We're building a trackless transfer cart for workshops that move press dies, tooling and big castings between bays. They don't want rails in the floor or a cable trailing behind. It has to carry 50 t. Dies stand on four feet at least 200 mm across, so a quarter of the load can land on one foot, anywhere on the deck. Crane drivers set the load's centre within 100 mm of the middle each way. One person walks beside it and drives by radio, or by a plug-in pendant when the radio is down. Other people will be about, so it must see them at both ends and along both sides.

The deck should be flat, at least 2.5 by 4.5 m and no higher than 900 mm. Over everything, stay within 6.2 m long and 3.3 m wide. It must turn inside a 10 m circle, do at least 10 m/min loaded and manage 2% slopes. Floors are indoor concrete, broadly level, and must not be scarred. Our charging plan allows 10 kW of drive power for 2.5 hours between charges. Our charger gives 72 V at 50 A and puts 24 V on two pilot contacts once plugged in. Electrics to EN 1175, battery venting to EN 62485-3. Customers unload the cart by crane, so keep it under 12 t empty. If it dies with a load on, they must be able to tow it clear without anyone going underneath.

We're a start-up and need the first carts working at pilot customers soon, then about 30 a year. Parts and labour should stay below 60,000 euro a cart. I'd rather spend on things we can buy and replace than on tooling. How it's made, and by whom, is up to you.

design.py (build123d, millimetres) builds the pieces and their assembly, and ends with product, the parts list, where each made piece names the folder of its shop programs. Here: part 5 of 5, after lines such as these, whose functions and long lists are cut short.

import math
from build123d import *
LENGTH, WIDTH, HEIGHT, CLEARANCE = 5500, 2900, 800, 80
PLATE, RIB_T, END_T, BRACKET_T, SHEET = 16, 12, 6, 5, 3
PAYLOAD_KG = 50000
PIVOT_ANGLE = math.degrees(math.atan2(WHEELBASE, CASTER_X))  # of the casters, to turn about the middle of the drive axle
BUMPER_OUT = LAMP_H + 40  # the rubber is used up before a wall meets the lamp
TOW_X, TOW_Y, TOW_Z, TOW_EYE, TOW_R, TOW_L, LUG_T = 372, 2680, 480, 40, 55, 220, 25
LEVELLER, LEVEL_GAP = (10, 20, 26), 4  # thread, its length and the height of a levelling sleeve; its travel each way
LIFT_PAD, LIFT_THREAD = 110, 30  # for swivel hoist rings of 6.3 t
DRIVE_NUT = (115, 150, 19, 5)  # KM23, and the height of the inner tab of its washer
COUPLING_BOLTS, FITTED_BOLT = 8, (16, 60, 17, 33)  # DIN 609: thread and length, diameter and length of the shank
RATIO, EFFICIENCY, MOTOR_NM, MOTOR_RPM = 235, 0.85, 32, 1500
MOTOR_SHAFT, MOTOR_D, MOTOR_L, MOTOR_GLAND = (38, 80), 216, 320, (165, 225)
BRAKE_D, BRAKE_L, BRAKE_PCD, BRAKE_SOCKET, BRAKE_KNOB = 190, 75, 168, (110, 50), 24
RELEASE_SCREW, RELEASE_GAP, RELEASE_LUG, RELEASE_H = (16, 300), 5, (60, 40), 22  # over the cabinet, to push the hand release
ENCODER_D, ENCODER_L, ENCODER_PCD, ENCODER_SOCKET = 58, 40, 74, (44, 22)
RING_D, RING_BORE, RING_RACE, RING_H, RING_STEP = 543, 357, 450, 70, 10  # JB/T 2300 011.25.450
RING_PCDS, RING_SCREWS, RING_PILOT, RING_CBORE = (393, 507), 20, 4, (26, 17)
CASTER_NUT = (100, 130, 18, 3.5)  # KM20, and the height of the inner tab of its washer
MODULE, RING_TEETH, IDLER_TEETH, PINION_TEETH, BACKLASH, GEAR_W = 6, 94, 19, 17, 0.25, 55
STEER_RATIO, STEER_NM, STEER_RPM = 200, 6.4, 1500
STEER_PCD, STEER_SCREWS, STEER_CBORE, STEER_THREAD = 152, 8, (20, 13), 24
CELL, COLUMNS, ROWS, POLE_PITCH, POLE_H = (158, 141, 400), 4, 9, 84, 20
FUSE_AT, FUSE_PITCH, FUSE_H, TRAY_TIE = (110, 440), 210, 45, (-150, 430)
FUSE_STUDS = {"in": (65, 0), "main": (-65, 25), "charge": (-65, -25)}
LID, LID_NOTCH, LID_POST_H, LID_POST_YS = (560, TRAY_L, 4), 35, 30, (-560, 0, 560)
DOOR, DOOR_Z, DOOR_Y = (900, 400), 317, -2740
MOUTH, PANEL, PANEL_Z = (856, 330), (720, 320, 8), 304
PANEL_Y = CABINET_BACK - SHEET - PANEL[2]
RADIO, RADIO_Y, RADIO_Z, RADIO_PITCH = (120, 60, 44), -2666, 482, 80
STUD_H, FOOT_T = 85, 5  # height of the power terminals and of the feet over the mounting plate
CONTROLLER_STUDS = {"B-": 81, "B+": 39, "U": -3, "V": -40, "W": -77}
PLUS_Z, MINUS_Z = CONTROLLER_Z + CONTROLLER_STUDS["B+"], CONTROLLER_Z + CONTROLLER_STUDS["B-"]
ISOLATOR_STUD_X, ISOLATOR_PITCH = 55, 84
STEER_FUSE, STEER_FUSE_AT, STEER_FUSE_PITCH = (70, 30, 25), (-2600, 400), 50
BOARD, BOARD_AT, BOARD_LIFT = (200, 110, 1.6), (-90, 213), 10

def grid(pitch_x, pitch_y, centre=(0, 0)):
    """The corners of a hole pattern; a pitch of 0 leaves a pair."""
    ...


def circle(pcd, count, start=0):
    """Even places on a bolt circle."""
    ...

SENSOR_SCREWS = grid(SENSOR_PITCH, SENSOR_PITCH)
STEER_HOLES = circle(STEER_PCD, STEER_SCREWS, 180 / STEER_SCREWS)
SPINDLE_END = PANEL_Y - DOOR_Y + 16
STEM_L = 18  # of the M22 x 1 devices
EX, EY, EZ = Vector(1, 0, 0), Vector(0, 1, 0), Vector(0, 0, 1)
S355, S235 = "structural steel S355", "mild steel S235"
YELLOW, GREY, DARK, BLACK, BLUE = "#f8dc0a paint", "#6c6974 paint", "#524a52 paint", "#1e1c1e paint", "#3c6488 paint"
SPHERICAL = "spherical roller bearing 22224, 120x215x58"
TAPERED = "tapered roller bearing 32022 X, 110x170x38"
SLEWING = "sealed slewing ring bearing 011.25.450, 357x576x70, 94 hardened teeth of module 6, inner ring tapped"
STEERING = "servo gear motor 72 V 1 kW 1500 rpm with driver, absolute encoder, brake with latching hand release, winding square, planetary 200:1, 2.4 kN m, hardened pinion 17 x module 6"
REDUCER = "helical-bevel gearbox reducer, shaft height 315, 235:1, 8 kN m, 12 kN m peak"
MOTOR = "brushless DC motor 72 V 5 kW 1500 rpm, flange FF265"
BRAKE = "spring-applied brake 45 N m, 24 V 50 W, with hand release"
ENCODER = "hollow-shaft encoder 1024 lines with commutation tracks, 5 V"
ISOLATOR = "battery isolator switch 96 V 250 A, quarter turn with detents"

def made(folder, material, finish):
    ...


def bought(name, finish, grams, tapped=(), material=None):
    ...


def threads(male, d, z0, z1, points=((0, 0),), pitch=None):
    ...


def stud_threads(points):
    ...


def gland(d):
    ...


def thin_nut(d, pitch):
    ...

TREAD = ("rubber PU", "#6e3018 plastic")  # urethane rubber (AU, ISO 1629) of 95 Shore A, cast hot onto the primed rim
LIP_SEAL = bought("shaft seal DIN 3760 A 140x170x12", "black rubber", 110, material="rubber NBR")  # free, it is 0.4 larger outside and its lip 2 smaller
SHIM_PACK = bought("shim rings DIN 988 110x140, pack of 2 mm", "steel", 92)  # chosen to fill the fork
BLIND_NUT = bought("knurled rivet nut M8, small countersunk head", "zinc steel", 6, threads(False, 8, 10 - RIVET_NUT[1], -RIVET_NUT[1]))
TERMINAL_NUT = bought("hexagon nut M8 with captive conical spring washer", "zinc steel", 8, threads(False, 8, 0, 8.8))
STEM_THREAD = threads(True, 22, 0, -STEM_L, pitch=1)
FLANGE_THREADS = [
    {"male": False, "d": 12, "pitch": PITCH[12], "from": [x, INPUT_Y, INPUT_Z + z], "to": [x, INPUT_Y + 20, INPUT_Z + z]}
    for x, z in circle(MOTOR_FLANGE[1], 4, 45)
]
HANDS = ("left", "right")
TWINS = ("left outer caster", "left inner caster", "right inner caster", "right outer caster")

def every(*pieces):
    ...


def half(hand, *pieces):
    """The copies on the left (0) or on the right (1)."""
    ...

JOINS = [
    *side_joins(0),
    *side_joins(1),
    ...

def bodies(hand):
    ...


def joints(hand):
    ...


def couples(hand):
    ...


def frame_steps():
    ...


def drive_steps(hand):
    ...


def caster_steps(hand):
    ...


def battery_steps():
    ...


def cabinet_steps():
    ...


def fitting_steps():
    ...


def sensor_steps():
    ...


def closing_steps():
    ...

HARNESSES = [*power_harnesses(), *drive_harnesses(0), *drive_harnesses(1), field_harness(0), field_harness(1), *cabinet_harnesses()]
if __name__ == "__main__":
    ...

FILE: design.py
    WHEEL_NM = round(MOTOR_NM * RATIO * EFFICIENCY, -1)
    SWIVEL_RATIO = STEER_RATIO * RING_TEETH / PINION_TEETH
    SWIVEL_NM = round(STEER_NM * SWIVEL_RATIO * EFFICIENCY, -2)
    product = {
        "name": "Trackless heavy transfer cart, 50 t",
        "yearly": 30,
        "pieces": {
            "Pierced web": made("pierced_web", S355, YELLOW),
            "Beam web": made("beam_web", S355, YELLOW),
            "Top flange": made("top_flange", S355, YELLOW),
            "Bottom flange": made("bottom_flange", S355, YELLOW),
            "Beam rib": made("beam_rib", S355, YELLOW),
            "Belly rib": made("belly_rib", S355, YELLOW),
            "Drive bolster": made("drive_bolster", S355, YELLOW),
            "Caster bolster": made("caster_bolster", S355, YELLOW),
            "Outer bolster": made("outer_bolster", S355, YELLOW),
            "Cross member": made("cross_member", S355, YELLOW),
            "Centre member": made("centre_member", S355, YELLOW),
            "Tray bearer": made("tray_bearer", S355, YELLOW),
            "Side girder": made("side_girder", S355, YELLOW),
            "Deck rib": made("deck_rib", S355, YELLOW),
            "Notched rib": made("notched_rib", S355, YELLOW),
            "Wheel rib": made("wheel_rib", S355, YELLOW),
            "Rear rib": made("deck_rib", S355, YELLOW),
            "Notched rear rib": made("notched_rib", S355, YELLOW),
            "Pedestal cheek": made("pedestal_cheek", S355, YELLOW),
            "Pedestal sole": made("pedestal_sole", S355, YELLOW),
            "Reducer seat": made("reducer_seat", S355, YELLOW),
            "Caster seat": made("caster_seat", S355, YELLOW),
            "Deck plate": made("deck_plate", S355, YELLOW),
            "Lifting plate": made("lifting_plate", S355, YELLOW),
            "Hatch": made("hatch", S355, YELLOW),
            "Hatch rib": made("hatch_rib", S355, YELLOW),
            "Lifting pad": made("lifting_pad", S355, YELLOW),
            "Well rib": made("well_rib", S355, YELLOW),
            "Battery hatch": made("battery_hatch", S355, YELLOW),
            "Battery rib": made("battery_rib", S355, YELLOW),
            "Access cover": made("access_cover", "alloy steel 42CrMo4", YELLOW),
            "Caster cover": made("caster_cover", "alloy steel 42CrMo4", YELLOW),
            "Front plate": made("front_plate", S235, YELLOW),
            "Rear plate": made("rear_plate", S235, YELLOW),
            "Post": made("post", S235, YELLOW),
            "Seam post": made("seam_post", S235, YELLOW),
            "Side sill": made("side_sill", S235, YELLOW),
            "Front sill": made("front_sill", S235, YELLOW),
            "Rear sill": made("rear_sill", S235, YELLOW),
            "Hanger": made("hanger", S235, YELLOW),
            "Cabinet rail": made("cabinet_rail", S235, YELLOW),
            "Side tie rail": made("side_tie_rail", S235, YELLOW),
            "Cross tie rail": made("cross_tie_rail", S235, YELLOW),
            "Tie bridge": made("tie_bridge", S235, YELLOW),
            "Main conduit": made("main_conduit", S235, YELLOW),
            "Charge conduit": made("charge_conduit", S235, YELLOW),
            "Stop plate": made("stop_plate", S235, BLACK),
            "Pendant plate": made("pendant_plate", S235, BLACK),
            "Charge plate": made("charge_plate", S235, BLACK),
            "Sensor plate": made("sensor_plate", S235, BLACK),
            "Sensor post": made("sensor_post", S355, BLACK),
            "Sensor shoe": made("sensor_shoe", S355, BLACK),
            "Tow lug": made("tow_lug", S355, YELLOW),
            "Contactor pad": made("contactor_pad", S235, YELLOW),
            "Release lug": made("release_lug", S235, DARK),
            "Front cover": made("front_cover", S235, GREY),
            "Middle cover": made("middle_cover", S235, GREY),
            "Charge cover": made("charge_cover", S235, GREY),
            "Rear cover": made("rear_cover", S235, GREY),
            "Bumper": made("bumper", "rubber EPDM", "black rubber"),
            "Drive wheel": made("drive_wheel", "cast steel", BLACK),
            "Caster wheel": made("caster_wheel", "cast steel", BLACK),
            "Drive tread": made("drive_tread", *TREAD),
            "Drive axle": made("drive_axle", "alloy steel 42CrMo4", "steel"),
            "Caster pin": made("caster_pin", "alloy steel 42CrMo4", "steel"),
            "Axle spacer": made("axle_spacer", "steel C45", "steel"),
            "Seal sleeve": made("seal_sleeve", "steel C45", "steel"),
            "Pin spacer": made("pin_spacer", "steel C45", "steel"),
            "End spacer": made("end_spacer", "steel C45", "steel"),
            "Bearing housing": made("bearing_housing", S355, GREY),
            "Seal cap": made("seal_cap", S355, GREY),
            "End cap": made("end_cap", S355, GREY),
            "Fork crown": made("fork_crown", S355, GREY),
            "Fork leg": made("fork_leg", S355, GREY),
            "Keeper": made("keeper", S355, GREY),

            "Reducer shim": made("reducer_shim", S235, "steel"),
            "Cone spacer": made("cone_spacer", "steel C45", "steel"),
            "Steering plate": made("steering_plate", S355, GREY),
            "Steering pillar": made("steering_pillar", "steel C45", "steel"),
            "Idler pin": made("idler_pin", "alloy steel 42CrMo4", "steel"),
            "Idler": made("idler", "case-hardening steel 16MnCr5", "steel"),
            "Battery tray": made("battery_tray", S235, BLACK),
            "Tray end": made("tray_end", S235, BLACK),
            "Side packer": made("side_packer", "rubber EPDM", "black rubber"),
            "End packer": made("end_packer", "rubber EPDM", "black rubber"),
            "Clamp bar": made("clamp_bar", "phenolic laminate", "#5a3620 plastic"),
            "Socket bar": made("socket_bar", S235, BLACK),
            "Battery lid": made("battery_lid", "ABS V0", "light grey plastic"),
            "Cell link": made("cell_link", "copper", BLACK),
            "Column link": made("column_link", "copper", BLACK),
            "Plus busbar": made("plus_busbar", "copper", "red paint"),
            "Minus busbar": made("minus_busbar", "copper", "blue paint"),
            "Isolator link": made("isolator_link", "copper", "red paint"),
            "Cabinet shell": made("cabinet_shell", S235, DARK),
            "Radio side": made("radio_side", S235, DARK),
            "Cabinet side": made("cabinet_side", S235, DARK),
            "Cabinet frame": made("cabinet_frame", S235, DARK),
            "Cabinet runner": made("cabinet_runner", S235, DARK),
            "Tie bar": made("tie_bar", S235, DARK),
            "Door": made("door", S235, DARK),
            "Door hook": made("door_hook", S235, DARK),
            "Mounting plate": made("mounting_plate", "aluminium 6061-T6", "aluminium"),
            "Door gasket": made("door_gasket", "foam", "black rubber"),
            "Door stop": made("door_stop", S235, DARK),
            "Control board": made("control_board", "FR4", "green plastic"),
            "Caster tread": made("caster_tread", *TREAD),
            "Vent guard": made("vent_guard", S235, BLACK),
            "Knob seal": made("knob_seal", "foam", "black rubber"),
            "Corner angle": made("corner_angle", S235, YELLOW),
            "Tray bridge": made("tie_bridge", S235, BLACK),
            "Bearing inner": bought(SPHERICAL, "steel", 5500),
            "Bearing outer": bought(SPHERICAL, "steel", 3200),
            "Bearing cone": bought(TAPERED, "steel", 2150),
            "Bearing cup": bought(TAPERED, "steel", 900),
            "Axle seal": LIP_SEAL,
            "Hub seal": LIP_SEAL,
            "Fork shim": SHIM_PACK,
            "Axle nut": bought("locknut KM23 M115x2", "steel", 1010, threads(False, DRIVE_NUT[0], 0, DRIVE_NUT[2], pitch=2)),
            "Axle washer": bought("tab washer MB23", "steel", 120),
            "Pin nut": bought("locknut KM20 M100x2", "steel", 700, threads(False, CASTER_NUT[0], 0, CASTER_NUT[2], pitch=2)),
            "Pin washer": bought("tab washer MB20", "steel", 80),
            "Wheel key": bought("parallel key DIN 6885 A 32x18x200", "steel", 870),
            "Coupling key": bought("parallel key DIN 6885 A 25x14x80", "steel", 205),
            "Motor key": bought("parallel key DIN 6885 A 10x8x63", "steel", 38),
            "Coupling half": bought("flanged gear coupling half 1030G, 12 kN m, bore 90 S7", "blackened steel", 15000),
            "Slewing inner": bought(SLEWING, "steel", 26000, threads(False, 16, RING_H, RING_STEP, circle(RING_PCDS[0], RING_SCREWS))),
            "Slewing outer": bought(SLEWING, "steel", 35000),
            "Reducer case": bought(REDUCER, BLUE, 215000, FLANGE_THREADS, "cast iron"),
            "Reducer output": bought(REDUCER, "steel", 60000),
            "Reducer input": bought(REDUCER, "steel", 6000),
            "Reducer cap": bought(REDUCER, BLUE, 400),
            "Motor stator": bought(MOTOR, BLUE, 42000, threads(False, 8, MOTOR_L, MOTOR_L - 20, circle(BRAKE_PCD, 4, 45))),
            "Motor rotor": bought(MOTOR, "steel", 18000),
            "Brake magnet": bought(BRAKE, "zinc steel", 9500, threads(False, 5, BRAKE_L, BRAKE_L - 12, grid(0, ENCODER_PCD))),
            "Brake disc": bought(BRAKE, "blackened steel", 700),
            "Encoder body": bought(ENCODER, BLACK, 220, material="aluminium"),
            "Encoder hub": bought(ENCODER, "steel", 60),
            "Cell": bought("sealed lead-acid traction cell 2 V 440 Ah", "#4f9e3c plastic", 25000, threads(False, 10, CELL[2] + POLE_H, CELL[2], grid(0, POLE_PITCH))),
            "Fuse block": bought("two-way fuse block 80 V, fuses 200 A and 63 A", "black plastic", 600, threads(True, 8, FUSE_H, FUSE_H + 18, FUSE_STUDS.values())),
            "Controller": bought("brushless motor controller 72 V, 100 A, 200 A peak, RS-485", "aluminium", 3200, stud_threads([(0, y) for y in CONTROLLER_STUDS.values()])),
            "Isolator": bought(ISOLATOR, "black plastic", 620, stud_threads(grid(2 * ISOLATOR_STUD_X, 0))),
            "Isolator spindle": bought(ISOLATOR, "zinc steel", 130, threads(False, 3, SPINDLE_END, SPINDLE_END - 10)),
            "Isolator knob": bought("knob 45 for a 6 mm square spindle", "chrome", 60),
            "Contactor": bought("DC contactor 96 V 250 A with mirror contact, coil 24 V 15 W", "black plastic", 1300, stud_threads(grid(0, PLUS_Z - DOOR_Z))),
            "Insulator": bought("stand-off insulator 85 mm with M8 studs", "#8c2a1e plastic", 130, stud_threads([(0, 0)]) + threads(True, 8, 0, 1 - PANEL[2])),
            "Converter": bought("isolated DC-DC converter 72 V to 24 V 200 W", "aluminium", 900),
            "DIN rail": bought("top-hat rail EN 60715 35x7.5, 105 long", "zinc steel", 35),
            "Safety relay": bought("safety relay 24 V, three two-channel inputs, monitored reset, two outputs of 6 A, clip-on", "#e8c31c plastic", 190),
            "Control fuse": bought("clip-on fuse holder 10x38 with 4 A DC fuse", "light grey plastic", 70),
            "Radio": bought("radio control receiver 24 V 3 W with stop and start relays, inside aerial and flange gasket", "#ee8a3c plastic", 300, threads(False, 5, 0, 12, grid(RADIO_PITCH, 0))),
            "Key switch": bought("key switch 22 mm, off-on, 110 V DC 6 A", "chrome", 90, STEM_THREAD),
            "Charge gauge": bought("battery discharge indicator 72 V, 22 mm", "chrome", 60, STEM_THREAD),
            "Warning lamp": bought("LED beacon with sounder 70 mm, 24 V 3 W", "#d8341c plastic", 120, STEM_THREAD),
            "Stop button": bought("emergency stop mushroom button 40 mm", "#b01e18 plastic", 50, STEM_THREAD),
            "Contact block": bought("contact block 2 NC with collar and M12 socket", "black plastic", 45, threads(False, 22, 0, -STEM_L, pitch=1)),
            "Pendant socket": bought("pendant panel socket 22 mm, 12 poles", "black plastic", 40, STEM_THREAD),
            "Charge socket": bought("charging socket 80 V 63 A with flap and two late-make pilot contacts on twin terminals", "light grey plastic", 420),
            "Sensor": bought("safety laser scanner 270 degrees, 5.5 m, three field sets on one-of-three inputs, two safe outputs and a warning, 24 V 5 W", "black plastic", 600, threads(False, 5, 0, -10, SENSOR_SCREWS)),
            "Levelling sleeve": bought("hollow levelling screw M10x1x20, bore 5.5", "zinc steel", 11, threads(True, LEVELLER[0], 0, LEVELLER[1], pitch=1)),
            "Inlet contactor": bought("sealed DC contactor, 2 poles, 120 V 80 A, suppressed coil 24 V 6 W, shrouded terminals", "black plastic", 600),
            "Steering drive": bought(STEERING, BLUE, 39000, threads(False, 12, 0, -STEER_THREAD, STEER_HOLES)),
            "Steering pinion": bought(STEERING, "steel", 9000),
            "Idler bush": bought("flanged bronze bush with graphite plugs 50x60x60", "bronze", 480, material="phosphor bronze"),
            "Steering fuse": bought("covered fuse holder 125 V DC with 20 A fuse", "black plastic", 60, threads(False, 5, 0, 9, grid(STEER_FUSE_PITCH, 0))),
            "Steering gland": gland(20),
            "Battery socket": bought("battery connector SB175, 2 poles, 175 A 600 V", "green plastic", 130),
            "Tray socket": bought("battery connector SB50, 2 poles, 50 A 600 V", "green plastic", 35),
            "Mode switch": bought("key selector switch 22 mm, radio-pendant, 3 poles, break before make", "chrome", 110, STEM_THREAD),
            "Terminal cap": bought("push-on insulating cap for M8 terminals", "black plastic", 2, material="LDPE"),
            "Lid post": bought("insulating hexagon spacer M6x30, male-female", "black plastic", 6, threads(True, 6, 0, -10) + threads(False, 6, LID_POST_H, LID_POST_H - 15), "PA6-GF30"),
            "Lifting plug": bought("headless screw plug M30x16", "zinc steel", 80, threads(True, LIFT_THREAD, 0, -PLATE)),
            "Motor gland": gland(32),
            "Field gland": gland(32),
            "Brake gland": gland(16),
            "Encoder gland": gland(16),
            "Battery gland": gland(20),
            "Lamp gland": gland(16),
            "Gland nut 32": thin_nut(32, 1.5),
            "Gland nut 20": thin_nut(20, 1.5),
            "Gland nut 16": thin_nut(16, 1.5),
            "Panel nut": thin_nut(22, 1),
            "Conduit bush": bought("push-in end bush for 48.3 conduit", "black plastic", 5, material="LDPE"),
            "Sill plug": bought("ribbed plug for square tube 50x50x4", "black plastic", 14, material="LDPE"),
            "Post nut": BLIND_NUT,
            "Seam nut": BLIND_NUT,
            "Clamp nut": BLIND_NUT,
            "Tray nut": bought("weld nut DIN 929 M12", "steel", 14, threads(False, 12, 0, 10)),
            "Bumper sleeve": bought("flanged compression limiter M6, 9 x 8", "blackened steel", 4),
            "Clamp washer": bought("large washer ISO 7093 M8", "zinc steel", 6),
            "Door screw": bought("slotted panel screw M8x16, head 25", "blackened steel", 42, threads(True, 8, 0, -16)),
            "Grease nipple": bought("grease nipple DIN 71412 A M10", "zinc steel", 9, threads(True, 10, 0, -8)),
            "Board spacer": bought("hexagon spacer M3x10, male-female", "brass", 2, threads(True, 3, 0, -6) + threads(False, 3, BOARD_LIFT, 2)),
            "Housing bolt": {"bought": "ISO4017 M24x80"},
            "Reducer bolt": {"bought": "ISO4017 M24x80"},
            "Crown bolt": {"bought": "ISO4762 M16x65"},
            "Keeper bolt": {"bought": "ISO4017 M16x40"},
            "Coupling bolt": bought("fitted bolt DIN 609 M16x60, shank 17 k6, class 10.9", "blackened steel", 131, threads(True, FITTED_BOLT[0], -FITTED_BOLT[3] - 1, -FITTED_BOLT[1])),
            "Motor bolt": {"bought": "ISO4017 M12x35"},
            "Tray bolt": {"bought": "ISO4017 M12x25"},
            "Seal cap bolt": {"bought": "ISO4017 M10x35"},
            "End cap bolt": {"bought": "ISO4017 M10x45"},
            "Rail bolt": {"bought": "ISO4017 M10x65"},
            "Rail washer": bought("heavy hardened washer DIN 6340 M10", "steel", 16),
            "Release screw": bought("hexagon screw DIN 933 M16x300 with locking patch", "blackened steel", 440, threads(True, RELEASE_SCREW[0], 0, -RELEASE_SCREW[1])),
            "Pole bolt": bought("insulated pole screw M10x20 with captive conical spring washer", "black plastic", 32, threads(True, 10, 0, -POLE_H), "stainless steel 304"),
            "Clamp screw": {"bought": "ISO4017 M8x35"},
            "Ring screw": {"bought": "ISO4762 M16x50"},
            "Brake screw": {"bought": "ISO4762 M8x90"},
            "Deck screw": {"bought": "ISO10642 M12x30"},
            "Cover screw": {"bought": "ISO7380 M8x20"},
            "Bumper screw": {"bought": "ISO7380 M6x16"},
            "Panel screw": {"bought": "ISO7380 M6x10"},
            "Gear screw": {"bought": "ISO7380 M5x12"},
            "Fuse screw": {"bought": "ISO7380 M5x10"},
            "Socket screw": {"bought": "ISO7380 M5x12"},
            "Radio screw": {"bought": "ISO7380 M5x12"},
            "Encoder screw": {"bought": "ISO7380 M5x12"},
            "DIN screw": {"bought": "ISO7380 M5x8"},
            "Board screw": {"bought": "ISO7380 M3x6"},
            "Knob screw": {"bought": "ISO7380 M3x10"},
            "Pillar bolt": {"bought": "ISO4017 M16x120"},
            "Steering screw": {"bought": "ISO4762 M12x30"},
            "Door foot screw": {"bought": "ISO7380 M8x16", "finish": DARK},
            "Battery socket screw": {"bought": "ISO7380 M6x35"},
            "Tray socket screw": {"bought": "ISO7380 M3x25"},
            "Lid screw": {"bought": "ISO7380 M6x16"},
            "Sensor screw": {"bought": "ISO4762 M5x35"},
            "Shoe screw": {"bought": "ISO10642 M10x30"},
            "Contactor screw": {"bought": "ISO7380 M5x12"},
            "Holder screw": {"bought": "ISO7380 M5x10"},
            "Eye plug": {"bought": "ISO4026 M16x16"},
            "Coupling nut": bought("all-metal lock nut ISO 7042 M16, class 10", "zinc steel", 38, threads(False, FITTED_BOLT[0], 0, 16.4)),
            "Terminal nut": TERMINAL_NUT,
            "Fuse nut": TERMINAL_NUT,
            "Housing washer": {"bought": "ISO7089 M24"},
            "Reducer washer": {"bought": "ISO7089 M24"},
            "Dowel": bought("dowel pin with drawing thread ISO 8735 16 m6 x 70", "steel", 103),
        },
        "bodies": {"frame": ["Deck plate-1"], **bodies(0), **bodies(1), "main switch": every("Isolator spindle", "Isolator knob", "Knob screw")},
        "joins": JOINS,
        "joints": [
            *joints(0),
            *joints(1),
            {
                "name": "main switch", "type": "hinge", "on": "frame", "moves": "main switch", "at": [0, PANEL_Y - STUD_H, DOOR_Z], "axis": -EY,
                "range": [0, 90], "holds_by": every("Isolator", "Isolator spindle"),
            },
        ],
        "couples": [*couples(0), *couples(1)],
        # Asked with 50 t aboard, in kN m. Each wheel: 1.8 on the level, 4.5 speeding up a 2% slope, and to turn on the spot 6.4 on a floor
        # of friction 0.5, 8.0 at 0.8 and 9.7 at 1.1. Each swivel, steering at rest on those floors: 4.6, 6.9 and 9.4.
        # The controller points both casters at a centre on the line of the drive axle, and matches the wheels' speeds to it;
        # in a turn it holds the outermost corner to 0.3 m/s.
        "drives": [
            {"joint": f"{name} {joint}", "by": half(hand, *pieces), "rated": rated, "peak": overload * rated, "speed": round(speed, 1), "brake": True}
            for joint, pieces, rated, overload, speed in (
                ("wheel", ("Motor stator", "Motor rotor"), WHEEL_NM, 1.5, 6 * MOTOR_RPM / RATIO),
                ("swivel", ("Steering drive", "Steering pinion"), SWIVEL_NM, 1.75, 6 * STEER_RPM / SWIVEL_RATIO),
            )
            for hand, name in enumerate(HANDS)
        ],
        "rolls": {"along": [0, -1, 0], "wheels": [list(pair) for pair in zip(("left wheel", "right wheel", *TWINS), every("Drive tread", "Caster tread"))]},
        "tools": [{"on": "Battery hatch-1", "at": [0, 0, HEIGHT], "payload_kg": PAYLOAD_KG}],
        "carries": [{"on": every("Deck plate", "Battery hatch", "Hatch"), "newtons": PAYLOAD_KG * 9.81}],
        "harnesses": HARNESSES,
        "order": [
            *frame_steps(), *drive_steps(0), *drive_steps(1), *caster_steps(0), *caster_steps(1),
            *sensor_steps(), *fitting_steps(), *cabinet_steps(), *battery_steps(), *closing_steps(),
        ],
        "show": [
            {"move": {"roll": 500}, "light": True, "seconds": 2.5},
            {"move": {"left swivel": -PIVOT_ANGLE, "right swivel": PIVOT_ANGLE}, "light": True, "seconds": 1.5},
            {"move": {"left swivel": 0, "right swivel": 0}, "light": True, "seconds": 1.5},
            {"move": {"roll": -500}, "light": True, "seconds": 5},
        ],
        "spec": {
            "size": [2910, LENGTH + 2 * BUMPER_OUT, HEIGHT],  # over the covers' screws and the bumpers
            "grams": 11000000,
            "volts": 72,
            "watts": 10000,
            "run_hours": 2.5,
            "loads": [  # half of the payload on the battery hatch, one of a die's four feet on the other, and a snatch of the tow rope
                {"on": "Battery hatch-1", "newtons": PAYLOAD_KG * 9.81 / 2, "way": -EZ},
                {"on": "Hatch-1", "newtons": PAYLOAD_KG * 9.81 / 4, "way": -EZ},
                {"on": "Tow lug-1", "newtons": 50000, "way": EY, "at": [-TOW_X, TOW_Y + TOW_EYE / 2, TOW_Z]},
            ],
        },
    }
